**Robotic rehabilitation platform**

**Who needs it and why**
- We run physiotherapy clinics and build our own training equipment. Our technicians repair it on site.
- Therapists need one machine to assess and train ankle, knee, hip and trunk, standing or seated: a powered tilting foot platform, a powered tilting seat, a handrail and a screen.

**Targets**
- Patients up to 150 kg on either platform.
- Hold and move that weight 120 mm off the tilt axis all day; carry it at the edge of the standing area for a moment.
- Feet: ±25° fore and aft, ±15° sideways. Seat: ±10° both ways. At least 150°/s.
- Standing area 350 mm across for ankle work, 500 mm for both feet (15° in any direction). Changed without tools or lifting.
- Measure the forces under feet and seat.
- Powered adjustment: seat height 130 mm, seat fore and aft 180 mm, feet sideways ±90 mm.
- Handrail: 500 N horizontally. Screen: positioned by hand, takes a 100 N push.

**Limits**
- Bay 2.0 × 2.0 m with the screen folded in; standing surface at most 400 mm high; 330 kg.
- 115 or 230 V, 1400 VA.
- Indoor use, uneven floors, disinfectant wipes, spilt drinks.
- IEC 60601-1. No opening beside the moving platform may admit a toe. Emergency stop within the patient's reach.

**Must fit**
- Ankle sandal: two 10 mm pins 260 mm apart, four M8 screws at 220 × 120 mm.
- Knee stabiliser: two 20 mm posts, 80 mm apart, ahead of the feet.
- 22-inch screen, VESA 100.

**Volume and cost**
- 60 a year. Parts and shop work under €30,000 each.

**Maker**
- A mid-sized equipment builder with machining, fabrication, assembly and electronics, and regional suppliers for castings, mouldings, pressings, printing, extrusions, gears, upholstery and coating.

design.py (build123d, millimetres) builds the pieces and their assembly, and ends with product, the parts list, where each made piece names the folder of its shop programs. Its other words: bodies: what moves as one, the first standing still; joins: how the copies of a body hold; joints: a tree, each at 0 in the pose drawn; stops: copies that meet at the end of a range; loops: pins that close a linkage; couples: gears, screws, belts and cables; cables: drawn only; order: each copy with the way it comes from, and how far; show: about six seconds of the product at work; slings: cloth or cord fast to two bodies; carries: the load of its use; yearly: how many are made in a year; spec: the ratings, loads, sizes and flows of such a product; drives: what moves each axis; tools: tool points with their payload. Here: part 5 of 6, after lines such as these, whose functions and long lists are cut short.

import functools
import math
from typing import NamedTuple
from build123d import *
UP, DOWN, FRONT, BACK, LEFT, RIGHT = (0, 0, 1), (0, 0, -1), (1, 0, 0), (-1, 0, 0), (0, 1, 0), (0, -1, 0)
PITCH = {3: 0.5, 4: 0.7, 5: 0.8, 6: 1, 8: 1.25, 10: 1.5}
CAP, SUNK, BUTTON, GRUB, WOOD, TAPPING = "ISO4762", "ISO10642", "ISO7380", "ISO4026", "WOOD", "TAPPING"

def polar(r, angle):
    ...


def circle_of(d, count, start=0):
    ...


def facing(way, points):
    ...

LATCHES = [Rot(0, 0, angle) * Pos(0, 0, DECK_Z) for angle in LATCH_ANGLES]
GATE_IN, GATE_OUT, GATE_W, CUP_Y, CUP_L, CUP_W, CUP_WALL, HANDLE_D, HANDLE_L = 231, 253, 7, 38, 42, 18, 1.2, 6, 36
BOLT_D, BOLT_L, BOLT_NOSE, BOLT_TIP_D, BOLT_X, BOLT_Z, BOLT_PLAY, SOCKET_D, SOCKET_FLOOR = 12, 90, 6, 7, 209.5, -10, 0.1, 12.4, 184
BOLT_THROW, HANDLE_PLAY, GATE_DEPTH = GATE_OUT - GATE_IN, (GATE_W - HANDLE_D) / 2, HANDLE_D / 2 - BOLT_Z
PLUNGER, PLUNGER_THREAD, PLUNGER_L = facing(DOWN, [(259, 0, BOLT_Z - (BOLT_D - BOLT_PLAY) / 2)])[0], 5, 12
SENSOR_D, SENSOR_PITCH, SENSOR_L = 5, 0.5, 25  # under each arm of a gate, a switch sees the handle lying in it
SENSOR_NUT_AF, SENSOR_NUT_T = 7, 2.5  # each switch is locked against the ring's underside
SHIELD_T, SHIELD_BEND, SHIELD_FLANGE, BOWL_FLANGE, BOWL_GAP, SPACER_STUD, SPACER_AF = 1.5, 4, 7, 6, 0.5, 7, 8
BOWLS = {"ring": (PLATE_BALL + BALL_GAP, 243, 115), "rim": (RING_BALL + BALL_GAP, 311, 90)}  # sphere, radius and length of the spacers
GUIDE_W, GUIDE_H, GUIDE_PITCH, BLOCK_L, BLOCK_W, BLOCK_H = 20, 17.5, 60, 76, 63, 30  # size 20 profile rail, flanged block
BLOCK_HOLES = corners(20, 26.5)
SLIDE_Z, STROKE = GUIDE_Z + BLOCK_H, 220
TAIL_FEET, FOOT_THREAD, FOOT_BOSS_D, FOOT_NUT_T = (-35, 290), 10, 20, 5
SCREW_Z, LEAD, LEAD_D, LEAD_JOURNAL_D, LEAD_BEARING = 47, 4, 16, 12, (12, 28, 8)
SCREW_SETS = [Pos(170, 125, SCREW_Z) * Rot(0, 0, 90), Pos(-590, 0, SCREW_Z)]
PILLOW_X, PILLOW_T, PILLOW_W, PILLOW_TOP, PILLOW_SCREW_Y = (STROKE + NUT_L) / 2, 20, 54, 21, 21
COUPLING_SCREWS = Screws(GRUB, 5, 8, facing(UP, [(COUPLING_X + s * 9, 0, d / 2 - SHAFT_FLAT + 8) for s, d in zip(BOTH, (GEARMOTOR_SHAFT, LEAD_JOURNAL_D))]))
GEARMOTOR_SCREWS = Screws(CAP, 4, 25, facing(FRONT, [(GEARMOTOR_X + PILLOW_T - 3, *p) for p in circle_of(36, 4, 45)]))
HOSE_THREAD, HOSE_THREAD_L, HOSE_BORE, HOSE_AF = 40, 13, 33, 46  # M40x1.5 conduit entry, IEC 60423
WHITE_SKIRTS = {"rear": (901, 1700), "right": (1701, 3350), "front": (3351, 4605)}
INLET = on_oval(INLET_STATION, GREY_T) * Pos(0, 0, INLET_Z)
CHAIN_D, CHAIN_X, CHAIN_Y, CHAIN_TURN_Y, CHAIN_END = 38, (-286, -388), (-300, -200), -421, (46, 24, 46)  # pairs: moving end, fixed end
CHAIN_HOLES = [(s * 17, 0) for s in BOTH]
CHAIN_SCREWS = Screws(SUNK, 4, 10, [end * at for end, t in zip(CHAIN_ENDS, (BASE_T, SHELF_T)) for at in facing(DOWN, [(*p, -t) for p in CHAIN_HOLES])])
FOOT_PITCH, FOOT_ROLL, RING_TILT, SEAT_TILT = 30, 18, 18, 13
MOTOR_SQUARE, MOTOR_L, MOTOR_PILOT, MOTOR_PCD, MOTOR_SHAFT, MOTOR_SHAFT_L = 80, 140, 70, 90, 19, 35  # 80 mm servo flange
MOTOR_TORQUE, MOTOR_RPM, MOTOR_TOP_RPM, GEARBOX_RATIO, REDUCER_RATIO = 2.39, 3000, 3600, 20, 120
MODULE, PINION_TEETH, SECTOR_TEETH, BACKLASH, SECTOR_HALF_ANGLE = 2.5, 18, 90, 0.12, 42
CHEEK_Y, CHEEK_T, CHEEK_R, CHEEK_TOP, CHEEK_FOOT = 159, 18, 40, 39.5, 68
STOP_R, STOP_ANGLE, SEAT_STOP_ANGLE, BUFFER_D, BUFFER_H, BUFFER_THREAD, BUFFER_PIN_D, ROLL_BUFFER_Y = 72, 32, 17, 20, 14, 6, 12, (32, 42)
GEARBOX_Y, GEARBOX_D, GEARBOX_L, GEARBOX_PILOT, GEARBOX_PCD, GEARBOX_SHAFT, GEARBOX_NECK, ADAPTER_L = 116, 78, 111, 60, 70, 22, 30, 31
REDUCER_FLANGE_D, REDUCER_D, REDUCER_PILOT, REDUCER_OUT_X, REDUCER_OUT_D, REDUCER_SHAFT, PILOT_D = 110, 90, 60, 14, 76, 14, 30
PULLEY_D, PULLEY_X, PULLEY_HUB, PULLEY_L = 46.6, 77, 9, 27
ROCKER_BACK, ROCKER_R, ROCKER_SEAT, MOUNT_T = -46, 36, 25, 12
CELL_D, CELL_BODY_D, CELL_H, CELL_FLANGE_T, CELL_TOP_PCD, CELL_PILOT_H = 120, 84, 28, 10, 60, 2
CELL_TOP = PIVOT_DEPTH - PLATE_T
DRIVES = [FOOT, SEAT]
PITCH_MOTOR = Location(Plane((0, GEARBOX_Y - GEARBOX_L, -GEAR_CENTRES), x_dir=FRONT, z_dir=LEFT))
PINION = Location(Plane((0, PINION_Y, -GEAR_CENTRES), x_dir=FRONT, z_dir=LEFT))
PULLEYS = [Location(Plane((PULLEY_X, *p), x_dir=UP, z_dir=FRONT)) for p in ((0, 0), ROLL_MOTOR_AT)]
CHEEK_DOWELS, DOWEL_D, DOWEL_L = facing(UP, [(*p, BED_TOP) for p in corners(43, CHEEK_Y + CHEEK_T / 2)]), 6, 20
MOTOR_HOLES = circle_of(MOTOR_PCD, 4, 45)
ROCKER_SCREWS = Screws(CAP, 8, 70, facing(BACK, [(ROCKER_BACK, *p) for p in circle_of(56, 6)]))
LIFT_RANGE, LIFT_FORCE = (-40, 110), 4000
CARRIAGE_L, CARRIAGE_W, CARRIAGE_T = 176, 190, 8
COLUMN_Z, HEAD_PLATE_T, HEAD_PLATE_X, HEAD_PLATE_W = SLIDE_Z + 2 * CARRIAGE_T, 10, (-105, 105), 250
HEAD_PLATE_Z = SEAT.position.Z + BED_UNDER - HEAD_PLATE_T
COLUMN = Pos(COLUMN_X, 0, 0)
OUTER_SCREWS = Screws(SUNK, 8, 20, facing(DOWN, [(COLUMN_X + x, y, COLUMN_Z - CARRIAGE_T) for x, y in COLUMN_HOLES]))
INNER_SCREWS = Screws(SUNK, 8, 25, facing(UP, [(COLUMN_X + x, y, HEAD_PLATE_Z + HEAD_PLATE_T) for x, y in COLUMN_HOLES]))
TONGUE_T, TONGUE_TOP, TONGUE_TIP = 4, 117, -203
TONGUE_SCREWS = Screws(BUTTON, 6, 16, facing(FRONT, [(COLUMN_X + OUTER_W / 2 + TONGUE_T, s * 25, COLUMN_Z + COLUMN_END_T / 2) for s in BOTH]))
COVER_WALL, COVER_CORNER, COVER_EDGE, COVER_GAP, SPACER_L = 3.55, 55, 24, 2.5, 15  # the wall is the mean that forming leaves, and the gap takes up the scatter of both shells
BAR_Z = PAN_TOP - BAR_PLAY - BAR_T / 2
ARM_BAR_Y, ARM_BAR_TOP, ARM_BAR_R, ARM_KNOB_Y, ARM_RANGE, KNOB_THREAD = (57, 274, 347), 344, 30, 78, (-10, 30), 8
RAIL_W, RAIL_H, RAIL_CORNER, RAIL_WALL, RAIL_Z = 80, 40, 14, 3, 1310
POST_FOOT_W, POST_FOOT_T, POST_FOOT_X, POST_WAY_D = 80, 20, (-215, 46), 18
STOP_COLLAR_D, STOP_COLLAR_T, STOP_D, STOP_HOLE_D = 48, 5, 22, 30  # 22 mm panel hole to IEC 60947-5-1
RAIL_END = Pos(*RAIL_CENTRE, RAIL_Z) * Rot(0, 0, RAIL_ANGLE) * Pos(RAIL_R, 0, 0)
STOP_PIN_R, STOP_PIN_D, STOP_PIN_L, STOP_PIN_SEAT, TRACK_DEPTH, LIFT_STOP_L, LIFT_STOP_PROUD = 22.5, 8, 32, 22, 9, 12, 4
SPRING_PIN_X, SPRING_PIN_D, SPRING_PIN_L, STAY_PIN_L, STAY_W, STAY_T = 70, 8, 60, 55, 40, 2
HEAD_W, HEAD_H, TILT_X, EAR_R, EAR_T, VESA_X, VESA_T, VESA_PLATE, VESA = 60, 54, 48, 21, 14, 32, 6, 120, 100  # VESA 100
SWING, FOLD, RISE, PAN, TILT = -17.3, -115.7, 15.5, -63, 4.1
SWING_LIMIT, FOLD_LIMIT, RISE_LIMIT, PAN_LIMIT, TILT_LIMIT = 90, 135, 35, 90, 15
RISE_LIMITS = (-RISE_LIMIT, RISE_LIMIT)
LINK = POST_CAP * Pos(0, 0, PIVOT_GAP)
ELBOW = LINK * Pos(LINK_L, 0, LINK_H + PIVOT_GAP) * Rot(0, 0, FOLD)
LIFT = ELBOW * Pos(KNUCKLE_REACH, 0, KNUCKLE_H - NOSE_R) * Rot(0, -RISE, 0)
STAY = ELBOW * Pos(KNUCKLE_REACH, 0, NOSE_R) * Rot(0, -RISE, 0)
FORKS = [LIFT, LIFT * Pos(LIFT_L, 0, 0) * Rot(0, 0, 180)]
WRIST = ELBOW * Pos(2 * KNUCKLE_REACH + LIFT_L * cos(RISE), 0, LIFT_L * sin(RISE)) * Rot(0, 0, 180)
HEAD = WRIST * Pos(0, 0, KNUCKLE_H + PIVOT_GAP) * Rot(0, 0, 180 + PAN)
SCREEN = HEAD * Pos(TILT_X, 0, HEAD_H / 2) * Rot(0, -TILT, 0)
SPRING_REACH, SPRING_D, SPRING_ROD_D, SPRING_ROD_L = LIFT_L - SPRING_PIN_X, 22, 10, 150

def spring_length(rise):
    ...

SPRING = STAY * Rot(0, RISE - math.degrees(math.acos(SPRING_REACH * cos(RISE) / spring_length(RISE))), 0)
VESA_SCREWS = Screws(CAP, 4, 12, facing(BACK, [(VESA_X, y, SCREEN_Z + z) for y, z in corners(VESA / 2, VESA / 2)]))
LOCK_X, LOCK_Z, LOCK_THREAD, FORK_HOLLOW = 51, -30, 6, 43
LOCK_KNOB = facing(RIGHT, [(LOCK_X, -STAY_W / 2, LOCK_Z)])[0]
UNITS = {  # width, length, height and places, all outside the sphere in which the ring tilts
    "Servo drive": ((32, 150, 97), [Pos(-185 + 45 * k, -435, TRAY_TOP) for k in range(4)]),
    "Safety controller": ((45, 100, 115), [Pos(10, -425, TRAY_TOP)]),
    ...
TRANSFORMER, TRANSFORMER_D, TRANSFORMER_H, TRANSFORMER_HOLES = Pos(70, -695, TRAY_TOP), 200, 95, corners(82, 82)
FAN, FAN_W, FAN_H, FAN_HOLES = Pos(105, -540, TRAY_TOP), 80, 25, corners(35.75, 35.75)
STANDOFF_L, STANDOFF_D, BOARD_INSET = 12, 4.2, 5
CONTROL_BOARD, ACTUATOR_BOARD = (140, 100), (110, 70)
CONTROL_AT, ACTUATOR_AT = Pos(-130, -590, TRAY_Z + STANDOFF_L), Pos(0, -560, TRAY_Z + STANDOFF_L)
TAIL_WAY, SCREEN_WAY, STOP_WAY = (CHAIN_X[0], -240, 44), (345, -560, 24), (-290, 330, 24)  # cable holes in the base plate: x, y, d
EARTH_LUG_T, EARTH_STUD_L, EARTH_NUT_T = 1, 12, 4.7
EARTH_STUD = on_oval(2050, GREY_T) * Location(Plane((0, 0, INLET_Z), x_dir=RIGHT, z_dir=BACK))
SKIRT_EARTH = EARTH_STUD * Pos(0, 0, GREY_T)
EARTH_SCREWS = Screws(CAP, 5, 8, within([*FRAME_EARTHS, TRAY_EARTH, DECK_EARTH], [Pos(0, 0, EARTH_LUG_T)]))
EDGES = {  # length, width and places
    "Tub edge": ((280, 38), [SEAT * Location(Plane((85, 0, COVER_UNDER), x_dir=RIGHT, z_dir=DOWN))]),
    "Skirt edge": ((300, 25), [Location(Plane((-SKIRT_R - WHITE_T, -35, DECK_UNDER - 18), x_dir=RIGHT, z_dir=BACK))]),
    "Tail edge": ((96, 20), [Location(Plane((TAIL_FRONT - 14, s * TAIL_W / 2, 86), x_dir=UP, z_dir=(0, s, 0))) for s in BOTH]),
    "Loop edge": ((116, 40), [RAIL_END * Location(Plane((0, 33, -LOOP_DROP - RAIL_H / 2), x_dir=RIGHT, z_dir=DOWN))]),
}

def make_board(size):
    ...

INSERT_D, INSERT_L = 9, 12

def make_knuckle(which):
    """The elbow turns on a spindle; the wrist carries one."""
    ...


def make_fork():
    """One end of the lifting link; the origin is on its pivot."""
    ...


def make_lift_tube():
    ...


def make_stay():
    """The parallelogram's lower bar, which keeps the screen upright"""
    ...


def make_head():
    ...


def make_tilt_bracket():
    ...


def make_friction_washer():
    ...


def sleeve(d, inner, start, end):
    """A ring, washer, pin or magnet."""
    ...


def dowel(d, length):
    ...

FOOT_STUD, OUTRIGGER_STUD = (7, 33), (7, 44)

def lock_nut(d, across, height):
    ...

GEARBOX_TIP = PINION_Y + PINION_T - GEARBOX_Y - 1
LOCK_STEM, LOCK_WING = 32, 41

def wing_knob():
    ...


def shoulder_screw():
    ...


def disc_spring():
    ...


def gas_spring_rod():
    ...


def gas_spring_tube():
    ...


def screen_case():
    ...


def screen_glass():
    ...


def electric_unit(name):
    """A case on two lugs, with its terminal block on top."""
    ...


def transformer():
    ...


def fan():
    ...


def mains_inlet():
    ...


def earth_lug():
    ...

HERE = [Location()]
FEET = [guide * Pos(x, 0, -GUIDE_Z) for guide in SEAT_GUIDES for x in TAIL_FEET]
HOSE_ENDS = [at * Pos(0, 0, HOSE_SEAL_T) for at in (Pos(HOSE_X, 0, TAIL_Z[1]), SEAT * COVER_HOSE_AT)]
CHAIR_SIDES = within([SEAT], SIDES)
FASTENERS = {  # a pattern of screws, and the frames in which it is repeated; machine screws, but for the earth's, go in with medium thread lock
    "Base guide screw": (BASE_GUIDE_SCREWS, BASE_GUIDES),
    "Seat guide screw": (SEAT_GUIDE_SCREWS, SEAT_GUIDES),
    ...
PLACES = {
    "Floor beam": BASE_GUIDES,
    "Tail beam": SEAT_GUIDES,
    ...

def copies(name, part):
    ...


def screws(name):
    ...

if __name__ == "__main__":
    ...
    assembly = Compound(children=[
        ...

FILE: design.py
        WRIST * make_knuckle("wrist"),  # Wrist-1
        *copies("Fork", make_fork()),  # Fork
        LIFT * make_lift_tube(),  # Lift tube-1
        STAY * make_stay(),  # Stay-1
        *copies("Stay pin", dowel(SPRING_PIN_D, STAY_PIN_L)),  # Stay pin
        *copies("Shoulder screw", shoulder_screw()),  # Shoulder screw
        LIFT * facing(LEFT, [(SPRING_REACH, -SPRING_PIN_L / 2, 0)])[0] * dowel(SPRING_PIN_D, SPRING_PIN_L),  # Spring pin-1
        SPRING * gas_spring_rod(),  # Gas spring rod-1
        SPRING * gas_spring_tube(),  # Gas spring tube-1
        FORKS[1] * LOCK_KNOB * wing_knob(),  # Lock knob-1
        HEAD * make_head(),  # Head-1
        *copies("Friction washer", make_friction_washer()),  # Friction washer
        *copies("Tilt washer", disc_spring()),  # Tilt washer
        SCREEN * make_tilt_bracket(),  # Tilt bracket-1
        SCREEN * screen_case(),  # Screen case-1
        SCREEN * screen_glass(),  # Screen glass-1
        *copies("Servo drive", electric_unit("Servo drive")),  # Servo drive
        *copies("Computer", electric_unit("Computer")),  # Computer
        *copies("Contactor", electric_unit("Contactor")),  # Contactor
        *copies("Safety controller", electric_unit("Safety controller")),  # Safety controller
        *copies("Buffer capacitor", electric_unit("Buffer capacitor")),  # Buffer capacitor
        *copies("Motor supply", electric_unit("Motor supply")),  # Motor supply
        *copies("Logic supply", electric_unit("Logic supply")),  # Logic supply
        *copies("Brake resistor", electric_unit("Brake resistor")),  # Brake resistor
        TRANSFORMER * transformer(),  # Transformer-1
        FAN * fan(),  # Fan-1
        INLET * mains_inlet(),  # Mains inlet-1
        *copies("Earth lug", earth_lug()),  # Earth lug
        EARTH_STUD * dowel(EARTH_SCREWS.d, EARTH_STUD_L),  # Earth stud-1
        SKIRT_EARTH * Pos(0, 0, EARTH_LUG_T) * lock_nut(EARTH_SCREWS.d, 8, EARTH_NUT_T),  # Earth nut-1
        CONTROL_AT * make_board(CONTROL_BOARD),  # Control board-1
        ACTUATOR_AT * make_board(ACTUATOR_BOARD),  # Actuator board-1
        *copies("Standoff", sleeve(STANDOFF_D, 3, 0, STANDOFF_L)),  # Standoff
        *screws("Base guide screw"),  # Base guide screw
        *screws("Seat guide screw"),  # Seat guide screw
        *screws("Pillow screw"),  # Pillow screw
        *screws("Gearmotor screw"),  # Gearmotor screw
        *screws("Coupling screw"),  # Coupling screw
        *screws("Nut screw"),  # Nut screw
        *screws("Switch screw"),  # Switch screw
        *screws("Nut bracket screw"),  # Nut bracket screw
        *screws("Tail screw"),  # Tail screw
        *screws("Strip screw"),  # Strip screw
        *screws("Base block screw"),  # Base block screw
        *screws("White skirt screw"),  # White skirt screw
        *screws("Grey skirt screw"),  # Grey skirt screw
        *screws("Deck screw"),  # Deck screw
        *screws("Rim screw"),  # Rim screw
        *screws("Hatch screw"),  # Hatch screw
        *screws("Knee screw"),  # Knee screw
        *screws("Plate shield screw"),  # Plate shield screw
        *screws("Ring shield screw"),  # Ring shield screw
        *screws("Ring bowl screw"),  # Ring bowl screw
        *screws("Rim bowl screw"),  # Rim bowl screw
        *screws("Box screw"),  # Box screw
        *screws("Chain screw"),  # Chain screw
        *screws("Rest screw"),  # Rest screw
        *screws("Plate screw"),  # Plate screw
        *screws("Inlet screw"),  # Inlet screw
        *screws("Cheek screw"),  # Cheek screw
        *screws("Bracket screw"),  # Bracket screw
        *screws("Gearbox screw"),  # Gearbox screw
        *screws("Pitch motor screw"),  # Pitch motor screw
        *screws("Roll motor screw"),  # Roll motor screw
        *screws("Pinion screw"),  # Pinion screw
        *screws("Sector screw"),  # Sector screw
        *screws("Front plate screw"),  # Front plate screw
        *screws("Reducer screw"),  # Reducer screw
        *screws("Rocker screw"),  # Rocker screw
        *screws("Pulley screw"),  # Pulley screw
        *screws("Guard screw"),  # Guard screw
        *screws("Mounting screw"),  # Mounting screw
        *screws("Cell screw"),  # Cell screw
        *screws("Cap screw"),  # Cap screw
        *screws("Encoder screw"),  # Encoder screw
        *screws("Hanger bed screw"),  # Hanger bed screw
        *screws("Hanger screw"),  # Hanger screw
        *screws("Seat block screw"),  # Seat block screw
        *screws("Column foot screw"),  # Column foot screw
        *screws("Outer column screw"),  # Outer column screw
        *screws("Inner column screw"),  # Inner column screw
        *screws("Seat bed screw"),  # Seat bed screw
        *screws("Tongue screw"),  # Tongue screw
        *screws("Cover screw"),  # Cover screw
        *screws("Hood screw"),  # Hood screw
        *screws("Pan screw"),  # Pan screw
        *screws("Cushion screw"),  # Cushion screw
        *screws("Arm pad screw"),  # Arm pad screw
        *screws("Hip pad screw"),  # Hip pad screw
        *screws("Back screw"),  # Back screw
        *screws("Post foot screw"),  # Post foot screw
        *screws("Loop screw"),  # Loop screw
        *screws("Stop screw"),  # Stop screw
        *screws("Post cap screw"),  # Post cap screw
        *screws("Swing screw"),  # Swing screw
        *screws("Pivot screw"),  # Pivot screw
        *screws("Link cover screw"),  # Link cover screw
        *screws("Fork screw"),  # Fork screw
        *screws("Anvil screw"),  # Anvil screw
        *screws("VESA screw"),  # VESA screw
        *screws("Unit screw"),  # Unit screw
        *screws("Transformer screw"),  # Transformer screw
        *screws("Fan screw"),  # Fan screw
        *screws("Board screw"),  # Board screw
        *screws("Tray screw"),  # Tray screw
        *screws("Earth screw"),  # Earth screw
    ])


# ================================================================ the product
STEEL, ALLOY, SHEET_ALLOY = "mild steel S235", "aluminium 6061-T6", "aluminium 5052-H32"
WHITE, GREY, FRAME, BLUE, VINYL, BLACK = "#ecebe8 paint", "#8e8e8c paint", "#3c3e42 paint", "#1f62b4 paint", "#909196 plastic", "#161616 plastic"
MADE = {  # material and finish
    (STEEL, FRAME): ["Floor beam", "Floor tie", "Tail beam", "Screw bed", "Tail lug", "Foot boss", "Outrigger", "Chain shelf", "Base plate", "Base beam", "Cross beam", "Leg", "Post doubler", "Mouth plate"],
    (STEEL, "zinc steel"): ["Hanger", "Hanger packer", "Deck cleat", "Carriage", "Column foot", "Bearing cap"],
    ("structural steel S355", "zinc steel"): ["Stay", "Tongue rest"],
    (STEEL, WHITE): ["Tail skirt", "Tail lid", "Handrail", "Left post", "Right post", "Post foot", "Arm post"],
    (STEEL, BLUE): ["Bow"],
    ("structural steel S355", WHITE): ["Arm bar", "Arm plate", "Back bar", "Slot tongue"],
    (SHEET_ALLOY, "aluminium"): ["Tray", "Plate shield", "Ring shield", "Ring bowl", "Rim bowl"],
    (ALLOY, "aluminium"): ["Screw pillow", "Gearmotor bracket", "Nut bracket", "Bed plate", "Cheek", "Gearbox bracket", "Cradle", "Front plate", "Rocker", "Mounting plate",
                           "Head plate", "Seat riser", "Seat pan", "Stop collar", "Bellows strip", "Knee block", "Magnet holder"],
    (ALLOY, "#aeada9 paint"): ["Deck", "Hatch"],
    (ALLOY, "#dedacf paint"): ["Rim"],
    (ALLOY, "#c4c4c4 paint"): ["Ring", "Foot plate", "Plate lid"],
    (ALLOY, WHITE): ["Post cap", "Link", "Elbow", "Wrist", "Fork", "Head"],
    (ALLOY, "#161616 paint"): ["Tilt bracket"],
    ("aluminium 6063-T6", "#a9a9a0 paint"): ["Lift tube"],
    (SHEET_ALLOY, GREY): ["Grey rear skirt", "Grey right skirt", "Grey front skirt"],
    (SHEET_ALLOY, WHITE): ["Link cover"],
    ("ABS", "#ecebe8 plastic"): ["White rear skirt", "White right skirt", "White front skirt", "Link lid", "Seat hood", "Seat tub"],
    ("alloy steel 42CrMo4", "blackened steel"): ["Sector"],
    ("case-hardening steel 16MnCr5", "blackened steel"): ["Pinion"],
    ("steel C45", "blackened steel"): ["Long trunnion", "Short trunnion", "Roll journal", "Spindle"],
    ("stainless steel 304", "stainless steel"): ["Latch bolt", "Hanger shim"],
    ("acetal (POM)", BLACK): ["Friction washer"],
    ("phosphor bronze", "bronze"): ["Bush"],
    ("PA12", BLUE): ["Loop"],
    ("PA12", BLACK): ["Belt guard", "Latch cup"],
    ("foam", "#e6dfc8 plastic"): ["Cushion", "Arm pad", "Hip pad", "Back pad"],
    ("leather", VINYL): ["Cushion cover", "Arm pad cover", "Hip pad cover", "Back pad cover", "Back welt"],  # artificial leather, PVC on a knit
    ("plywood", "#909196 paint"): ["Seat board", "Arm board", "Hip board", "Back shell"],
    ("FR4", "green plastic"): ["Encoder board", "Control board", "Actuator board"],
}


def threads(places, d, start, end, male=False, pitch=None):
    """A bought part's threads, between two heights along the z of each place."""
    return [{"male": male, "d": d, "pitch": pitch or PITCH[d], "from": list((at * Pos(0, 0, start)).position), "to": list((at * Pos(0, 0, end)).position)} for at in places]


def unit(name, grams, finish, material="steel", **more):
    return {"bought": name, "grams": grams, "finish": finish, "material": material, **more}


def hard_pin(d, length):
    return unit(f"hardened dowel pin ISO 8734 {d}x{length}", round(0.00617 * d * d * length, 1), "steel", "bearing steel 100Cr6")


SERVO = f"brushless servo motor 48 V 750 W {MOTOR_RPM} rpm ({MOTOR_TOP_RPM} top) {MOTOR_TORQUE} N m (7 peak), 80 mm flange, with spring-applied brake and encoder"
PLANETARY = "planetary gearbox 80 mm, 20:1, 120 N m, with tapered roller output bearings for 4500 N radial"
STRAIN_WAVE = f"strain wave reducer size 32, {REDUCER_RATIO}:1, 281 N m mean and 459 N m peak, with input shaft and crossed roller bearing"
SCREW_UNIT = "lead screw Tr16x4 with machined ends and bronze flange nut"
GEARMOTOR = "DC motor 24 V 45 W with gear head, 225 rpm, 1.9 N m, and Hall encoder"
LIFTING_COLUMN = f"lifting column actuator 24 V 60 W, {LIFT_FORCE} N, 150 mm stroke, preloaded guides for 500 N m, self-locking, with limit switches and Hall encoder"
STOP_UNIT, CLAMP_LEVER = "emergency stop button 22 mm, two break contacts, 24 V 2 A", "adjustable clamp lever M8x52"
GAS_SPRING, TOUCHSCREEN = "gas spring 10/22, 850 N, with eyes", "touchscreen monitor 22 inch 24 V 25 W, VESA 100, with speakers"
BOUGHT = {
    "Levelling foot": unit("levelling foot 40 mm, M10", 45, BLACK, threads=threads(HERE, FOOT_THREAD, *FOOT_STUD, True)),
    "Outrigger foot": unit("levelling foot 40 mm, M10x37, with a hexagon socket in its stud", 52, BLACK, threads=threads(HERE, FOOT_THREAD, *OUTRIGGER_STUD, True)),
    "Chain end": unit(f"end bracket with strain relief for a {CHAIN_D} mm energy chain", 30, BLACK, "PA6-GF30", threads=threads(facing(DOWN, [(*p, 0) for p in CHAIN_HOLES]), CHAIN_SCREWS.d, 0, -9)),
    "Flush pull": unit("snap-in flush pull 130 x 28", 14, BLACK, "PA6"),
    **{name: unit(f"pressure-sensitive safety edge {w} x {length}, 24 V, 8k2, self-adhesive, ISO 13856-2", length * w // 120, "black rubber", "rubber EPDM") for name, ((length, w), _) in EDGES.items()},
    "Foot nut": {"bought": "ISO4035 M10"},
    "Base guide": unit("profile guide rail size 20 x 840", 1850, "steel"),
    "Seat guide": unit("profile guide rail size 20 x 400", 880, "steel"),
    "Guide block": unit("flanged ball guide block size 20, with wipers", 400, "steel", threads=threads([Pos(*p, BLOCK_H) for p in BLOCK_HOLES], 6, 0, -10)),
    "Lead bearing inner": {"bought": "BEARING 6001"},
    "Lead bearing outer": {"bought": "BEARING 6001"},
    "Axis bearing inner": {"bought": "BEARING 6205"},
    "Axis bearing outer": {"bought": "BEARING 6205"},
    "Lead screw": unit(SCREW_UNIT, 400, "steel"),
    "Lead nut": unit(SCREW_UNIT, 220, "bronze", "bronze"),
    "Coupling": unit("beam coupling 10/12 mm for set screws", 45, "aluminium", "aluminium", threads=threads(COUPLING_SCREWS.places, 5, 0.5, -7.5)),
    "Gearmotor": unit(GEARMOTOR, 1050, "#161616 paint", threads=threads(GEARMOTOR_SCREWS.places, 4, 3 - PILLOW_T, -GEARMOTOR_SCREWS.length - 2)),
    "Gearmotor shaft": unit(GEARMOTOR, 100, "steel"),
    "Limit switch": unit("inductive proximity switch 24 V, NPN, all-metal face, senses at 4 mm", 12, "#e0a010 plastic", "PBT"),
    **{f"{name} grommet": unit(f"rubber cable grommet for a {hole} mm hole", hole // 6, "black rubber", "rubber EPDM") for name, hole in (("Rail", POST_WAY_D), ("Tail", TAIL_WAY[2]), ("Screen", SCREEN_WAY[2]))},
    "Hose fitting": unit("conduit fitting M40 with strain relief", 32, BLACK, "PA6", threads=threads(HERE, HOSE_THREAD, 0, -HOSE_THREAD_L, True, 1.5)),
    "Hose seal": unit("flat sealing washer M40, 1.5 thick", 0.7, "black rubber", "rubber EPDM"),
    "Hose nut": unit("lock nut M40x1.5", 4, BLACK, "PA6", threads=threads(HERE, HOSE_THREAD, 0, -5, False, 1.5)),
    "Bellows": unit("pleated way cover of coated fabric, 142 mm wide", 40, BLACK, "fabric"),
    "Latch handle": unit(f"stainless dowel pin ISO 2338 {HANDLE_D}x{HANDLE_L}", 8, "stainless steel", "stainless steel 303"),
    "Latch plunger": unit("ball spring plunger M5x12, 15 N, with a locking patch", 1.2, "stainless steel", threads=threads(HERE, PLUNGER_THREAD, PLUNGER_L, 0.6, True)),
    "Latch switch": unit("inductive proximity switch M5x0.5, 24 V, PNP, flush, senses at 1.5 mm", 3.5, "stainless steel", threads=threads(HERE, SENSOR_D, SENSOR_L, 0, True, SENSOR_PITCH)),
    "Switch nut": unit("lock nut M5x0.5", 0.5, "stainless steel", threads=threads(HERE, SENSOR_D, 0, SENSOR_NUT_T, False, SENSOR_PITCH)),
    "Sensor box": unit("passive sensor distributor, six M8 sockets, 24 V", 45, BLACK, "PBT"),
    **{f"{which.title()} spacer": unit(f"hexagon spacer M5x{length}, male and female", round(0.43 * length), "zinc steel", threads=threads(HERE, 5, 0, -SPACER_STUD, True) + threads(HERE, 5, length, length - 10))
       for which, (*_, length) in BOWLS.items()},
    "Dowel": hard_pin(DOWEL_D, DOWEL_L),
    "Encoder magnet": {"bought": "MAGNET 6x2.5"},
    "Pinion washer": unit("shaft end washer 28 x 6.6 x 2", 9, "zinc steel"),
    "Servo motor": unit(SERVO, 2300, "#202124 paint", "aluminium", threads=threads([Pos(*p, 0) for p in MOTOR_HOLES], 6, 0, -13)),
    "Servo rotor": unit(SERVO, 850, "steel"),
    "Gearbox housing": unit(PLANETARY, 1900, "#44474c paint", threads=threads([Pos(*p, 0) for p in circle_of(GEARBOX_PCD, 4, 45)], 6, 0, -13)),
    "Gearbox input": unit(PLANETARY, 250, "steel"),
    "Gearbox output": unit(PLANETARY, 750, "steel", threads=threads([Pos(0, 0, GEARBOX_TIP)], 6, 0, -16)),
    "Reducer housing": unit(STRAIN_WAVE, 1350, "blackened steel"),
    "Flexspline": unit(STRAIN_WAVE, 850, "steel", threads=threads(ROCKER_SCREWS.places, ROCKER_SCREWS.d, ROCKER_BACK - REDUCER_OUT_X, -ROCKER_SCREWS.length - 2)),
    "Wave generator": unit(STRAIN_WAVE, 450, "steel"),
    "Reducer pulley": unit("toothed pulley HTD 5M, 30 teeth, bore 14 with keyway", 105, "aluminium", "aluminium", threads=threads(facing(BACK, [(0, 0, PULLEY_HUB / 2)]), 5, 19, REDUCER_SHAFT / 2)),
    "Motor pulley": unit("toothed pulley HTD 5M, 30 teeth, bore 19 with keyway", 96, "aluminium", "aluminium", threads=threads(facing(BACK, [(0, 0, PULLEY_HUB / 2)]), 5, 19, MOTOR_SHAFT / 2)),
    "Belt": unit("toothed belt HTD 350-5M-15", 20, "black rubber", "rubber"),
    "Load cell": unit("six-axis load cell 24 V, 4000 N, 450 N m, with CAN amplifier", 900, "#b03028 paint", "aluminium", threads=threads([Pos(*p, CELL_TOP) for p in circle_of(CELL_TOP_PCD, 6)], 8, 0, -15)),
    "Buffer pin": hard_pin(BUFFER_PIN_D, CHEEK_T + BUFFER_H),
    "Pitch buffer": unit("polyurethane rubber bumper sleeve 20 x 14 for a 12 mm pin", 4, "#d08a20 plastic", "rubber PU"),
    "Roll buffer": unit("polyurethane buffer 20 x 14 with M6 stud", 12, "#d08a20 plastic", "TPU", threads=threads(HERE, BUFFER_THREAD, 0, -8, True)),
    "Outer column": unit(LIFTING_COLUMN, 3800, "aluminium", "aluminium", threads=[t for p, grip in ((OUTER_SCREWS, CARRIAGE_T), (TONGUE_SCREWS, TONGUE_T)) for t in threads(p.places, p.d, -grip, -p.length - 2)]),

    "Inner column": unit(LIFTING_COLUMN, 4400, "aluminium", "aluminium", threads=threads(INNER_SCREWS.places, INNER_SCREWS.d, -HEAD_PLATE_T, -INNER_SCREWS.length - 2)),
    "Hood spacer": unit(f"plain spacer 8 x 4.3 x {SPACER_L}", 1.5, "aluminium", "aluminium"),
    "Star knob": unit("star knob screw 40 mm, M8x17", 28, BLACK, threads=threads(HERE, KNOB_THREAD, 0, -17, True)),
    "Loop insert": {"bought": "INSERT M8x12"},
    "Lever screw": unit(CLAMP_LEVER, 55, "stainless steel", threads=threads(HERE, KNOB_THREAD, -20, -RAIL_H - INSERT_L, True)),
    "Lever handle": unit(CLAMP_LEVER, 15, "#1f62b4 plastic", "PA6"),
    "Stop button": unit(STOP_UNIT, 35, BLACK, "PA6", threads=threads(HERE, STOP_D, STOP_COLLAR_T, -10, True, 1)),
    "Stop cap": unit(STOP_UNIT, 8, "#c8321e plastic", "PA6"),
    "Stop nut": unit("panel nut M22x1", 3, BLACK, "PA6", threads=threads(HERE, STOP_D, 0, -5, False, 1)),
    "Stop pin": hard_pin(STOP_PIN_D, STOP_PIN_L),
    "Lift stop": hard_pin(STOP_PIN_D, LIFT_STOP_L),
    "Stay pin": hard_pin(SPRING_PIN_D, STAY_PIN_L),
    "Spring pin": hard_pin(SPRING_PIN_D, SPRING_PIN_L),
    "Shoulder screw": unit("low-head shoulder screw 10 x 6.2, M8", 12, "blackened steel", threads=threads(HERE, 8, 0, -8.5, True)),
    "Gas spring rod": unit(GAS_SPRING, 90, "chrome"),
    "Gas spring tube": unit(GAS_SPRING, 130, "#161616 paint"),
    "Lock knob": unit("single-wing clamp screw 46 mm, M6x28", 16, BLACK, threads=threads(HERE, LOCK_THREAD, LOCK_STEM - 4, 0, True)),
    "Tilt washer": unit("disc spring DIN 2093 A 20 x 10.2 x 1.1, free height 1.55, 1500 N as fitted", 2, "blackened steel", "spring steel"),
    "Screen case": unit(TOUCHSCREEN, 3500, BLACK, "ABS", threads=threads(VESA_SCREWS.places, 4, -VESA_T, -VESA_SCREWS.length - 2)),
    "Screen glass": unit(TOUCHSCREEN, 1000, "#2456b8 plastic", "glass"),
    "Servo drive": unit("servo drive 48 V, 20 A, 60 A peak, CAN, with brake output and two-channel safe torque off", 650, "#2c2e33 paint", "aluminium"),
    "Computer": unit("fanless computer 24 V 40 W with Bluetooth and Wi-Fi", 1100, "#55585c paint", "aluminium"),
    "Contactor": unit("safety contactor 48 V 50 A, coil 24 V 4 W, mirror contacts", 480, "#d8d8d4 plastic", "PA6-GF30"),
    "Safety controller": unit("programmable safety controller 24 V 5 W, PL e, CAN, with inputs for switches and 8k2 edges", 420, "#e0c010 plastic", "PC"),
    "Buffer capacitor": unit("supercapacitor module 54 V 6 F, with balancing and a charging limiter", 1100, "#2c2e33 paint", "aluminium"),
    "Motor supply": unit("enclosed power supply 230 V to 48 V 1000 W", 1950, "aluminium", "aluminium"),
    "Logic supply": unit("enclosed power supply 230 V to 24 V 320 W", 900, "aluminium", "aluminium"),
    "Brake resistor": unit("braking resistor 4.7 ohm 200 W with chopper and thermal cut-out", 380, "#c8a850 paint", "aluminium"),
    "Transformer": unit("medical isolating transformer 115/230 V 1400 VA, potted, with thermal fuse", 12000, BLACK),
    "Fan": unit("axial fan 80 mm 24 V 2 W", 85, BLACK, "PBT"),
    "Mains inlet": unit("IEC C14 mains inlet 250 V 10 A, 125 V 15 A, with double-pole switch, fuses and medical filter", 110, BLACK, "PA6-GF30"),
    "Earth lug": unit("serrated ring terminal M5", 2, "brass", "brass"),
    "Earth stud": {"bought": "STUD M5x12"},
    "Earth nut": {"bought": "ISO4032 M5"},
    "Standoff": {"bought": "STANDOFF M3x12"},
    **{name: {"bought": f"{p.standard} {'' if p.standard in (WOOD, TAPPING) else 'M'}{p.d}x{p.length}"} for name, (p, _) in FASTENERS.items()},
}
BOUGHT["Swing screw"]["finish"] = "blackened steel"
PIECES = {**{name: {"folder": name.lower().replace(" ", "_"), "material": material, "finish": finish} for (material, finish), names in MADE.items() for name in names}, **BOUGHT}
PIECES["Cross beam"]["folder"] = PIECES["Floor tie"]["folder"]


def named(*names):
    return [f"{name}-{k + 1}" for name in names for k in range(len(PLACES.get(name, HERE)))]


def share(k, *names, of=2, only=None):
    """The copies that belong to unit k of several like units; only: their numbers within the unit."""
    found = []
    for name in names:
        each = len(PLACES[name]) // of
        found += [f"{name}-{k * each + n}" for n in only or range(1, each + 1)]
    return found


def point(frame, *at):
    return [round(v, 3) for v in (frame * Pos(*at or (0, 0, 0))).position]


def way(frame, direction):
    return [round(v, 6) for v in Plane(frame).from_local_coords(Vector(direction)) - frame.position]


def put(names, direction=None, travel=60, frame=Location(), **more):
    names = [names] if isinstance(names, str) else names
    return {"put": names, **({"from": way(frame, direction), "travel": travel} if direction else {}), **more}


def screw_in(names, travel=None):
    """A step for each direction in which these screws go in."""
    steps = {}
    for copy in names:
        name, number = copy.rsplit("-", 1)
        steps.setdefault((name, *way(PLACES[name][int(number) - 1], UP)), []).append(copy)
    return [put(group, key[1:], travel or FASTENERS[key[0]][0].length + 3) for key, group in steps.items()]


def group(name, steps):
    return {"group": name, "steps": steps}


def hinge(name, on, moves, frame, axis, limits=None, **more):
    return {"name": name, "type": "hinge", "on": on, "moves": moves, "at": point(frame), "axis": way(frame, axis), **({"range": list(limits)} if limits else {}), **more}


def slide(name, on, moves, frame, axis, limits, **more):
    return {**hinge(name, on, moves, frame, axis, limits, **more), "type": "slide"}


def each(first, seconds, how):
    return [[first, second, how] for second in seconds]


def pairs(firsts, seconds, how):
    return [[first, second, how] for first, second in zip(firsts, seconds)]


BODIES = {name: [] for name in ("floor", "base", "carriage", "column")}
JOINS, JOINTS, STOPS, COUPLES, DRIVEN, BENCH = [], [], [], [], [], []

# ---------------------------------------------------------------- the two lead screw slides
SLIDE_FORCE, SLIDE_SPEED, OVERLOAD = 1100, 225 * LEAD / 60, 1.15  # the bridges limit a motor of 2.5 A to 2.9 A
for k, (name, moves, limits) in enumerate((("base", "base", (-STROKE / 2, STROKE / 2)), ("seat", "carriage", (-STROKE, 0)))):
    mine = lambda *names, **which: share(k, *names, **which)
    frame, pillows = SCREW_SETS[k], mine("Screw pillow")
    BODIES[moves] += mine("Guide block", "Lead nut", "Nut bracket", "Nut screw", "Nut bracket screw")
    BODIES[f"{name} screw"] = mine("Lead screw", "Coupling", "Coupling screw", "Gearmotor shaft", "Lead bearing inner")
    JOINS += each(*mine("Lead screw"), mine("Lead bearing inner"), "press") + pairs(pillows, mine("Lead bearing outer"), "press")
    JOINTS += [slide(f"{name} slide", "floor", moves, frame, FRONT, limits), hinge(f"{name} screw", "floor", f"{name} screw", frame, FRONT)]
    STOPS += [{"joint": f"{name} slide", "at": at, "between": [*mine(part), pillow]} for at, part, pillow in zip(limits, ("Lead nut", "Nut bracket"), pillows)]
    COUPLES += [{"follows": f"{name} screw", "drive": f"{name} slide", "ratio": -360 / LEAD, "between": mine("Lead screw", "Lead nut"), "unit": True}]
    DRIVEN += [{"joint": f"{name} slide", "by": mine("Gearmotor", "Gearmotor shaft"), "rated": SLIDE_FORCE, "peak": round(OVERLOAD * SLIDE_FORCE), "speed": SLIDE_SPEED}]
    BENCH += [
        group(f"{name} gearmotor", [put(mine("Gearmotor", "Gearmotor shaft")), put(mine("Gearmotor bracket"), FRONT, 70, frame), *screw_in(mine("Gearmotor screw"))]),
        group(f"{name} screw set", [
            put(mine("Lead screw", "Lead nut")), put(mine("Nut bracket"), FRONT, 200, frame), *screw_in(mine("Nut screw")),
            *(step for n, end in ((1, BACK), (2, FRONT)) for step in (put(mine("Lead bearing inner", "Lead bearing outer", only=[n]), end, 60, frame), put(pillows[n - 1], end, 70, frame))),
            put(mine("Coupling"), BACK, 40, frame), put(f"@{name} gearmotor", BACK, 40, frame), *screw_in(mine("Coupling screw"), 20)]),
    ]

# ---------------------------------------------------------------- the two tilt drives
# A level chair clears the handrail wherever slides and lift take it. The seat tilts only while the base isn't to the right of its middle, where the left post comes near
TILT_SPEED = MOTOR_TOP_RPM * 6 / REDUCER_RATIO
TILT_TORQUES = {"pitch": (200, 450), "roll": (200, 450)}
for k, (name, stands_on, pitch, roll) in enumerate((("foot", "base", FOOT_PITCH, FOOT_ROLL), ("seat", "column", SEAT_TILT, SEAT_TILT))):
    mine = lambda *names, **which: share(k, *names, **which)
    frame, cradle, cheeks, inner, outer = DRIVES[k], f"{name} cradle", mine("Cheek"), mine("Axis bearing inner"), mine("Axis bearing outer")
    caps, cap_screws, boards, board_screws, magnets, dowels = (mine(n) for n in ("Bearing cap", "Cap screw", "Encoder board", "Encoder screw", "Encoder magnet", "Dowel"))
    motors, rotors, holders, journals = mine("Servo motor"), mine("Servo rotor"), mine("Magnet holder"), mine("Long trunnion", "Short trunnion", "Roll journal")
    buffers, pins = (named(n)[k:1 + 2 * k] for n in ("Pitch buffer", "Buffer pin"))
    BODIES[stands_on] += [*mine("Bed plate", "Cheek", "Gearbox bracket", "Cheek screw", "Bracket screw", "Gearbox screw", "Pitch motor screw", "Gearbox housing"),
                          motors[0], *outer[:2], *caps[:2], *cap_screws[:8], boards[0], *board_screws[:2], *dowels[:4], *buffers, *pins]
    BODIES[cradle] = [*mine("Cradle", "Front plate", "Belt guard", "Guard screw", "Sector", "Sector screw", "Front plate screw", "Reducer housing", "Reducer screw", "Roll motor screw", "Belt", "Roll buffer"),
                      motors[1], *journals[:2], *inner[:2], outer[2], caps[2], *cap_screws[8:], boards[1], *board_screws[2:], holders[0], magnets[0], *dowels[4:]]
    BODIES[name] = [*mine("Flexspline", "Rocker", "Rocker screw", "Mounting plate", "Mounting screw", "Load cell", "Cell screw"), journals[2], inner[2], holders[1], magnets[1]]
    BODIES[f"{name} pinion"] = mine("Gearbox output", "Pinion", "Pinion washer", "Pinion screw")
    BODIES[f"{name} pitch rotor"] = [rotors[0], *mine("Gearbox input")]
    BODIES[f"{name} wave generator"] = mine("Wave generator", "Reducer pulley", "Pulley screw", only=[1])
    BODIES[f"{name} roll rotor"] = [rotors[1], *mine("Motor pulley"), *mine("Pulley screw", only=[2])]
    JOINS += [*pairs(journals, inner, "press"), *pairs(cheeks + mine("Cradle"), outer, "press"), *pairs(journals, mine("Sector", "Cradle", "Rocker"), "press"), *pairs(journals[1:] + holders, holders + magnets, "glue"),
              *each(*mine("Bed plate"), dowels[:4], "press"), *each(*mine("Cradle"), dowels[4:], "press"), *each(cheeks[0], pins, "press"), *pairs(pins, buffers, "press")]
    JOINTS += [
        hinge(f"{name} pitch", stands_on, cradle, frame, LEFT, (-pitch, pitch)),
        hinge(f"{name} roll", cradle, name, frame, FRONT, (-roll, roll)),
        hinge(f"{name} pinion", stands_on, f"{name} pinion", frame * PINION, UP),
        hinge(f"{name} pitch rotor", stands_on, f"{name} pitch rotor", frame * PITCH_MOTOR, UP),
        hinge(f"{name} wave generator", cradle, f"{name} wave generator", frame * PULLEYS[0], UP),
        hinge(f"{name} roll rotor", cradle, f"{name} roll rotor", frame * PULLEYS[1], UP),
    ]
    COUPLES += [
        {"follows": f"{name} pinion", "drive": f"{name} pitch", "ratio": -SECTOR_TEETH / PINION_TEETH, "between": mine("Pinion", "Sector")},
        {"follows": f"{name} pitch rotor", "drive": f"{name} pinion", "ratio": GEARBOX_RATIO, "between": mine("Gearbox input", "Gearbox output"), "unit": True},
        {"follows": f"{name} wave generator", "drive": f"{name} roll", "ratio": -REDUCER_RATIO, "between": mine("Wave generator", "Flexspline"), "unit": True},
        {"follows": f"{name} roll rotor", "drive": f"{name} wave generator", "between": mine("Motor pulley", "Reducer pulley"), "belt": mine("Belt")[0]},
    ]
    DRIVEN += [{"joint": f"{name} {axis}", "by": [motor, rotor], "rated": rated, "peak": peak, "speed": TILT_SPEED, "brake": True}
               for (axis, (rated, peak)), motor, rotor in zip(TILT_TORQUES.items(), motors, rotors)]
    close_end = lambda n, out: [put([inner[n], outer[n]], out, 30), put(caps[n], out, 20), *screw_in(cap_screws[4 * n:4 * n + 4]),
                                *([put(boards[n - 1], out, 20), *screw_in(board_screws[2 * n - 2:2 * n])] if n else [])]
    BENCH += [
        group(f"{name} cradle", [
            put(mine("Cradle")), put(dowels[4:6], FRONT, 20), put(dowels[6:], LEFT, 20), put(mine("Sector"), LEFT, 30), put(journals[0], LEFT, 40), *screw_in(mine("Sector screw")),
            put(journals[1], RIGHT, 30), put(holders[0], RIGHT, 15), put(magnets[0], RIGHT, 10), put(mine("Roll buffer"), UP, 15)]),
        group(f"{name} cheek", [put(cheeks[0]), put(pins, RIGHT, 25), put(buffers, RIGHT, 20)]),
        group(f"{name} pitch motor", [
            put(mine("Gearbox housing", "Gearbox input", "Gearbox output")), put([motors[0], rotors[0]], RIGHT, 50), *screw_in(mine("Pitch motor screw")),
            put(mine("Gearbox bracket"), LEFT, 60), *screw_in(mine("Gearbox screw")), put(mine("Pinion"), LEFT, 40)]),
        group(f"{name} bed", [
            put(mine("Bed plate")), put(dowels[:4], UP, 20), put(f"@{name} pitch motor", UP, 40), *screw_in(mine("Bracket screw")),
            *([*(put(named(part), UP, 30) for part in ("Hanger shim", "Hanger packer", "Hanger")), *screw_in(named("Hanger bed screw"))] if name == "foot" else [])]),
        group(f"{name} belt", [put(mine("Reducer pulley", "Motor pulley")), put(mine("Belt"), in_place="wound")]),  # the belt won't pass the flanges of pulleys that are on their shafts
        group(f"{name} drive", [
            put(mine("Front plate")), put(mine("Reducer housing", "Flexspline", "Wave generator"), BACK, 60), *screw_in(mine("Reducer screw")),
            put(mine("Rocker"), BACK, 30), *screw_in(mine("Rocker screw")), put(journals[2], BACK, 40), put(holders[1], BACK, 15), put(magnets[1], BACK, 10),
            put([motors[1], rotors[1]], BACK, 60), *screw_in(mine("Roll motor screw")), put(f"@{name} cradle", BACK, 200), *screw_in(mine("Front plate screw")), *close_end(2, BACK),
            put(f"@{name} belt", FRONT, 40), *screw_in(mine("Pulley screw"), 16), put(mine("Belt guard"), FRONT, 40), *screw_in(mine("Guard screw")),
            put(mine("Mounting plate"), UP, 30), *screw_in(mine("Mounting screw")), put(mine("Load cell"), UP, 30), *screw_in(mine("Cell screw")),
            put(f"@{name} cheek", LEFT, 50), *close_end(0, LEFT), put(cheeks[1], RIGHT, 40), *close_end(1, RIGHT),
            put(f"@{name} bed", DOWN, 120), *screw_in(mine("Cheek screw")), put(mine("Pinion washer"), LEFT, 30), *screw_in(mine("Pinion screw"))]),
    ]

# ---------------------------------------------------------------- the ring's latches
# A handle is turned up out of its cup, pushed along the gate, and turned down into the other cup. The drives run only with all three handles down on the same side.
THROW = (-HANDLE_PLAY, BOLT_THROW + HANDLE_PLAY)
for k, frame in enumerate(LATCHES):
    mine = lambda *names: share(k, *names, of=len(LATCHES))
    name = f"latch {k + 1}"
    BODIES[name] = mine("Latch bolt", "Latch handle")
    JOINS += [[*BODIES[name], "press"], *each("Ring-1", mine("Latch cup"), "glue")]
    JOINTS += [{**hinge(name, "base", name, frame * Pos(GATE_OUT, 0, BOLT_Z), BACK, holds_by=mine("Latch plunger", "Latch bolt")),
                "type": "turn-slide", "range": {"slide": list(THROW), "turn": [0, 90]}, "after": {f"{name}.turn": 90}}]
    STOPS += [{"joint": f"{name}.{move}", "at": at, "between": [*mine("Latch handle"), "Ring-1"]} for move, at in (("turn", 0), *(("slide", end) for end in THROW))]

# ---------------------------------------------------------------- the arm rests
for k, (name, frame) in enumerate(zip(("left arm rest", "right arm rest"), CHAIR_SIDES)):
    mine = lambda *names: share(k, *names)
    knob = f"Star knob-{k + 1}"
    BODIES[name] = [*mine("Arm bar", "Arm plate", "Arm board", "Arm pad", "Arm pad cover", "Hip board", "Hip pad", "Hip pad cover", "Arm pad screw", "Hip pad screw"), knob]
    JOINS += [[*mine(f"{pad} pad", f"{pad} {other}"), "glue"] for pad in ("Arm", "Hip") for other in ("board", "pad cover")] + [[*mine("Arm bar", "Arm plate"), "weld"]]
    JOINTS += [slide(name, "seat", name, frame * Pos(0, ARM_KNOB_Y, BAR_Z), LEFT, ARM_RANGE, holds_by=[knob, "Seat pan-1"])]
    STOPS += [{"joint": name, "at": at, "between": [knob, "Seat pan-1"]} for at in ARM_RANGE]
    BENCH += [group(name, [
        put(mine("Arm bar")), put(mine("Arm plate"), UP, 20), put(mine("Hip board"), RIGHT, 20, frame), *screw_in(mine("Hip pad screw")), put(mine("Hip pad"), RIGHT, 30, frame), put(mine("Hip pad cover"), RIGHT, 40, frame),
        put(mine("Arm board"), UP, 20), *screw_in(mine("Arm pad screw")), put(mine("Arm pad"), UP, 30), put(mine("Arm pad cover"), UP)])]

WHITE_NAMES, GREY_NAMES = ([f"{colour} {which} skirt" for which in WHITE_SKIRTS] for colour in ("White", "Grey"))
BODIES["base"] += named(
    "Base plate", "Base beam", "Cross beam", "Leg", "Post doubler", "Mouth plate", "Base block screw", "Hanger", "Hanger packer", "Hanger shim", "Hanger screw", "Hanger bed screw",
    *WHITE_NAMES, *GREY_NAMES, "White skirt screw", "Grey skirt screw", "Skirt edge", "Loop edge", "Deck", "Deck cleat", "Deck screw", "Hatch", "Hatch screw", "Knee block", "Knee screw",
    "Rim", "Rim screw", "Rim spacer", "Rim bowl", "Rim bowl screw", "Ring", "Ring spacer", "Ring bowl", "Ring bowl screw", "Ring shield", "Ring shield screw",
    "Latch cup", "Latch plunger", "Latch switch", "Switch nut", "Sensor box", "Box screw",
    "Tray", "Tray screw", *UNITS, "Unit screw", "Transformer", "Transformer screw", "Fan", "Fan screw", "Standoff", "Control board", "Actuator board", "Board screw",
    "Mains inlet", "Inlet screw", "Earth lug", "Earth screw", "Earth stud", "Earth nut", "Handrail", "Bow", "Left post", "Right post", "Post foot", "Post foot screw",
    "Loop", "Loop insert", "Loop screw", "Lever screw", "Lever handle", "Rail grommet", "Tail grommet", "Screen grommet", "Stop collar", "Stop screw", "Stop button", "Stop cap", "Stop nut", "Arm post", "Post cap", "Post cap screw") + ["Spindle-1", "Stop pin-1"]
BODIES["base"] += share(0, "Chain end", "Chain screw")
BODIES["foot"] += named("Foot plate", "Plate lid", "Plate screw", "Plate shield", "Plate shield screw")
BODIES["carriage"] += named("Carriage", "Seat block screw", "Column foot", "Column foot screw", "Outer column", "Outer column screw", "Slot tongue", "Tongue screw", "Bellows")
BODIES["column"] += named("Inner column", "Inner column screw", "Head plate", "Seat bed screw", "Seat tub", "Tub edge", "Cover screw", "Seat hood", "Hood spacer", "Hood screw") + share(1, "Hose fitting", "Hose seal", "Hose nut")
BODIES["seat"] += named("Seat riser", "Seat pan", "Pan screw", "Seat board", "Cushion", "Cushion cover", "Cushion screw", "Back bar", "Back shell", "Back welt", "Back pad", "Back pad cover", "Back screw") + ["Star knob-3"]
BODIES["arm link"] = named("Link", "Link lid", "Link cover", "Link cover screw", "Swing screw") + ["Bush-1", "Spindle-2", "Stop pin-2"]
BODIES["elbow"] = ["Elbow-1", "Bush-2", "Pivot screw-1", "Stay pin-1", *named("Lift stop"), *share(0, "Shoulder screw", of=3)]
BODIES["lifting link"] = named("Fork", "Lift tube", "Fork screw", "Spring pin", "Lock knob", "Anvil screw")
BODIES["stay"] = ["Stay-1"]
BODIES["spring rod"] = ["Gas spring rod-1"]
BODIES["spring tube"] = ["Gas spring tube-1"]
BODIES["wrist"] = ["Wrist-1", "Spindle-3", "Stop pin-3", "Stay pin-2", *share(1, "Shoulder screw", of=3)]
BODIES["head"] = ["Bush-3", "Pivot screw-2", *named("Head", "Friction washer", "Tilt washer"), *share(2, "Shoulder screw", of=3)]
BODIES["screen"] = named("Tilt bracket", "VESA screw", "Screen case", "Screen glass")

JOINS += [  # welds are MAG fillets, made before the coat; the bow's two are butt welds, ground flush
    *(join for beam in named("Floor beam") for join in each(beam, named("Floor tie"), "weld")), *each("Floor beam-1", named("Tail beam"), "weld"),
    *(join for beam, part in (("Floor beam", "Outrigger"), ("Tail beam", "Foot boss")) for k in (0, 1) for join in each(f"{beam}-{k + 1}", share(k, part), "weld")), ["Floor beam-1", "Chain shelf-1", "weld"],
    *each("Screw bed-1", ["Floor beam-2", "Floor tie-3"], "weld"), *each("Screw bed-2", named("Tail beam"), "weld"),
    *(join for k in (0, 1) for join in each(f"Tail beam-{k + 1}", share(k, "Tail lug"), "weld")), ["Tail skirt-1", "Tail lid-1", "weld"],
    *each("Base plate-1", named("Base beam", "Cross beam", "Leg", "Post doubler", "Mouth plate"), "weld"), *(join for beam in named("Base beam") for join in each(beam, named("Cross beam"), "weld")),
    *each("Handrail-1", ["Left post-1", "Arm post-1"], "weld"), *pairs(named("Left post", "Right post"), named("Post foot"), "weld"),
    *each("Bow-1", ["Handrail-1", "Right post-1"], "weld"), ["Loop-1", "Loop insert-1", "press"],  # the insert is knurled and set hot
    *each("Tray-1", named("Standoff"), "press"), ["Grey right skirt-1", "Earth stud-1", "press"], ["Foot plate-1", "Plate lid-1", "rests"],
    *pairs(["Seat tub-1", "White rear skirt-1", "Tail skirt-1", "Tail skirt-1", "Loop-1"], named(*EDGES), "glue"), *each("Tail skirt-1", named("Flush pull"), "snap"),
    *each("Cushion-1", named("Seat board", "Cushion cover"), "glue"), *each("Back pad-1", named("Back welt", "Back pad cover"), "glue"), ["Back shell-1", "Back welt-1", "glue"],
    *each("Base plate-1", named("Tail grommet", "Screen grommet"), "snap"), *each("Handrail-1", named("Rail grommet"), "snap"),
    ["Link-1", "Link lid-1", "glue"], ["Bellows-1", "Outer column-1", "glue"],  # the lid is on adhesive tape and the bellows on hook and loop, so both come off
    *(join for part in ("Spindle", "Stop pin") for join in pairs(["Post cap-1", "Link-1", "Wrist-1"], named(part), "press")), *each("Elbow-1", named("Lift stop"), "press"),
    *pairs(["Link-1", "Elbow-1", "Head-1"], named("Bush"), "press"), *pairs(["Elbow-1", "Wrist-1"], named("Stay pin"), "press"), ["Fork-2", "Spring pin-1", "press"],
]
SWINGS, FOLDS, PANS, TILTS = ((-limit - now, limit - now) for limit, now in ((SWING_LIMIT, 0), (FOLD_LIMIT, FOLD), (PAN_LIMIT, PAN), (TILT_LIMIT, TILT)))
RISES = [limit - RISE for limit in RISE_LIMITS]
JOINTS += [
    slide("seat lift", "carriage", "column", COLUMN * Pos(0, 0, HEAD_PLATE_Z), UP, LIFT_RANGE),
    hinge("arm swing", "base", "arm link", LINK, UP, SWINGS, holds_by=["Swing screw-1", "Spindle-1"]),
    hinge("arm elbow", "arm link", "elbow", ELBOW, UP, FOLDS, holds_by=["Pivot screw-1", "Spindle-2"]),
    hinge("arm lift", "elbow", "lifting link", LIFT, RIGHT, RISES, holds_by=["Lock knob-1", "Stay-1"]),
    hinge("stay", "elbow", "stay", STAY, RIGHT),
    hinge("wrist", "lifting link", "wrist", FORKS[1], LEFT),
    hinge("spring swing", "elbow", "spring rod", STAY, RIGHT),
    slide("gas spring", "spring rod", "spring tube", SPRING, FRONT, [spring_length(limit) - spring_length(RISE) for limit in RISE_LIMITS]),
    hinge("screen pan", "wrist", "head", HEAD, UP, PANS, holds_by=["Pivot screw-2", "Spindle-3"]),
    hinge("screen tilt", "head", "screen", SCREEN, RIGHT, TILTS, holds_by=["Tilt washer-1", "Tilt bracket-1"]),
]
STOPS += [{"joint": joint, "at": at, "between": between} for joint, limits, between in (
    ("seat lift", LIFT_RANGE, ["Outer column-1", "Inner column-1"]), ("arm swing", SWINGS, ["Link-1", "Stop pin-1"]), ("arm elbow", FOLDS, ["Elbow-1", "Stop pin-2"]),
    ("screen pan", PANS, ["Head-1", "Stop pin-3"]), ("screen tilt", TILTS, ["Tilt bracket-1", "Head-1"])) for at in limits]
STOPS += [{"joint": "arm lift", "at": at, "between": between} for at, between in zip(RISES, (["Fork-1", "Lift stop-1"], ["Fork-1", "Elbow-1"]))]
DRIVEN += [{"joint": "seat lift", "by": ["Outer column-1", "Inner column-1"], "rated": LIFT_FORCE, "peak": round(OVERLOAD * LIFT_FORCE), "speed": 6}]

SKIRT_WAYS = (BACK, RIGHT, (*polar(1, 42), 0))
ORDER = [
    *BENCH,
    *(group(f"foot {k + 1}", [put(foot), put(nut, UP, 30)]) for k, (foot, nut) in enumerate(zip(named("Levelling foot"), named("Foot nut")))),
    group("floor frame", [
        put("Floor beam-1"), put(named("Floor tie"), FRONT), put("Floor beam-2", FRONT), put(named("Tail beam"), BACK), put(named("Screw bed"), DOWN),
        put(share(0, "Tail lug"), RIGHT), put(share(1, "Tail lug"), LEFT), put(named("Foot boss"), DOWN, 30), put([*share(0, "Outrigger"), "Chain shelf-1"], BACK, 30), put(share(1, "Outrigger"), FRONT, 30),
        *(put(f"@foot {k + 1}", DOWN, 25) for k in range(len(FEET))), put(named("Outrigger foot"), DOWN, 30), put(named("Foot nut")[len(FEET):], UP, 20), put("Chain end-2", UP), *screw_in(share(1, "Chain screw"))]),
    group("base frame", [
        put("Base plate-1"), put(named("Post doubler"), DOWN), put(named("Base beam", "Leg", "Mouth plate"), UP), put(named("Cross beam"), UP),
        put(named("Tail grommet", "Screen grommet"), UP, 15), put("Chain end-1", DOWN), *screw_in(share(0, "Chain screw"))]),
    group("tray", [
        put("Tray-1"), put(named("Standoff"), DOWN, 15),
        put([*named(*list(UNITS)[:-3], "Transformer", "Fan"), "Earth lug-5"], UP, 120), *screw_in([*named("Unit screw")[:-6], *named("Transformer screw", "Fan screw"), "Earth screw-5"]),
        put(named("Control board", "Actuator board"), UP, 130), *screw_in(named("Board screw"))]),
    group("right skirt", [put("Grey right skirt-1"), put("Earth stud-1", DOWN, 20, EARTH_STUD), put("Earth lug-7", UP, 20, EARTH_STUD), put("Earth nut-1", UP, 20, EARTH_STUD)]),
    group("stop button", [put("Stop collar-1"), put(["Stop button-1", "Stop cap-1"], UP, 40), put("Stop nut-1", DOWN, 30)]),
    group("loop", [put("Loop-1"), put("Loop insert-1", RIGHT, 20, RAIL_END), put("Loop edge-1", DOWN, 20)]),
    group("handrail", [
        put("Handrail-1"), put("Left post-1", DOWN), put("Arm post-1", UP), put("Bow-1", RIGHT), put("Right post-1", DOWN), put(named("Post foot"), DOWN),
        put("@loop", LEFT, 40, RAIL_END), *screw_in(named("Loop screw")), put(["Lever screw-1", "Lever handle-1"], RIGHT, 60, RAIL_END), put(named("Rail grommet"), UP, 250), put("@stop button", UP, 40), *screw_in(named("Stop screw"))]),
    group("ring", [
        put("Ring-1"), put(named("Latch cup"), UP, 30), put(named("Latch switch", "Sensor box", "Ring spacer", "Ring shield"), DOWN, 30), *screw_in(named("Box screw", "Ring shield screw")),
        put(named("Switch nut"), DOWN, 25), put("Ring bowl-1", DOWN, 130), *screw_in(named("Ring bowl screw"))]),
    group("deck", [
        put("Deck-1"), put(["Rim-1", "Knee block-1", "Earth lug-6", *named("Deck cleat")], DOWN, 30), *screw_in([*named("Rim screw", "Knee screw", "Deck screw"), "Earth screw-6"]),
        put("Hatch-1", UP, 20), *screw_in(named("Hatch screw")), put(named("Rim spacer"), DOWN, 15), put("Rim bowl-1", DOWN, 100), *screw_in(named("Rim bowl screw")), put("@ring", DOWN, 140),
        *(put(bolt, BACK, BOLT_L + 10, at) for bolt, at in zip(named("Latch bolt"), LATCHES)),
        *(put(handle, path=[way(at, (0, -BOLT_D, 0)), [0, 0, 30]]) for handle, at in zip(named("Latch handle"), LATCHES)), put(named("Latch plunger"), DOWN, 10)]),
    group("foot plate", [put("Foot plate-1"), put("Plate shield-1", DOWN), *screw_in(named("Plate shield screw"))]),
    group("tub", [put("Seat tub-1"), put("Hose seal-2", UP, 20, HOSE_ENDS[1]), put("Hose fitting-2", UP, 40, HOSE_ENDS[1]), put("Hose nut-2", DOWN, 30, HOSE_ENDS[1]), put("Tub edge-1", DOWN, 20)]),
    group("column", [
        put(["Outer column-1", "Inner column-1"]), put("Head plate-1", UP), *screw_in(named("Inner column screw")), put("@seat drive", UP), *screw_in(named("Seat bed screw")),
        put("@tub", DOWN, 460), *screw_in(named("Cover screw")), put(named("Hood spacer"), UP), put("Seat hood-1", UP, 230), *screw_in(named("Hood screw")),
        put("Column foot-1", DOWN), *screw_in(named("Outer column screw")), put("Slot tongue-1", FRONT), *screw_in(named("Tongue screw"))]),
    group("tail cover", [put("Tail skirt-1"), put("Tail lid-1", UP), put("Hose seal-1", UP, 20), put("Hose fitting-1", UP, 40), put("Hose nut-1", DOWN, 30),
                         *(put(share(k, "Flush pull", "Tail edge"), out, 25) for k, out in enumerate((RIGHT, LEFT)))]),
    group("cushion", [put("Seat board-1"), put("Cushion-1", UP), put("Cushion cover-1", UP, 90)]),
    group("back rest", [put("Back bar-1"), put("Back shell-1", FRONT, 20), *screw_in(named("Back screw")), put("Back welt-1", FRONT), put("Back pad-1", FRONT), put("Back pad cover-1", FRONT)]),
    group("post cap", [put("Post cap-1"), put(["Spindle-1", "Stop pin-1"], UP, 40)]),
    group("arm link", [put("Link-1"), put("Bush-1", DOWN, 40), put(["Spindle-2", "Stop pin-2"], UP, 40), put("Link cover-1", DOWN), *screw_in(named("Link cover screw")), put("Link lid-1", UP)]),
    group("elbow", [put("Elbow-1"), put("Bush-2", DOWN, 40), put("Lift stop-1", RIGHT, 15, ELBOW), put("Lift stop-2", LEFT, 15, ELBOW)]),
    group("wrist", [put("Wrist-1"), put(["Spindle-3", "Stop pin-3"], UP, 40), put("Stay-1", BACK, 60, LIFT), put("Stay pin-2", LEFT, 75, LIFT)]),
    group("wrist fork", [put("Fork-2"), put(["Gas spring rod-1", "Gas spring tube-1"], DOWN, 90, LIFT), put("Spring pin-1", LEFT, 75, LIFT)]),
    group("lifting link", [
        put("@wrist fork"), put("Lift tube-1", BACK, 300, LIFT), put("Fork-1", BACK, 120, LIFT), *screw_in(named("Fork screw")), put("@wrist", FRONT, 400, LIFT),
        put("@elbow", BACK, 60, ELBOW), put("Stay pin-1", LEFT, 75, LIFT),
        *screw_in(named("Shoulder screw")[:4], 20), *screw_in(named("Anvil screw")), put("Lock knob-1", LEFT, 25, LIFT)]),
    group("screen", [
        put("Tilt bracket-1"), put(["Screen case-1", "Screen glass-1"], FRONT, 20, SCREEN), *screw_in(named("VESA screw"))]),
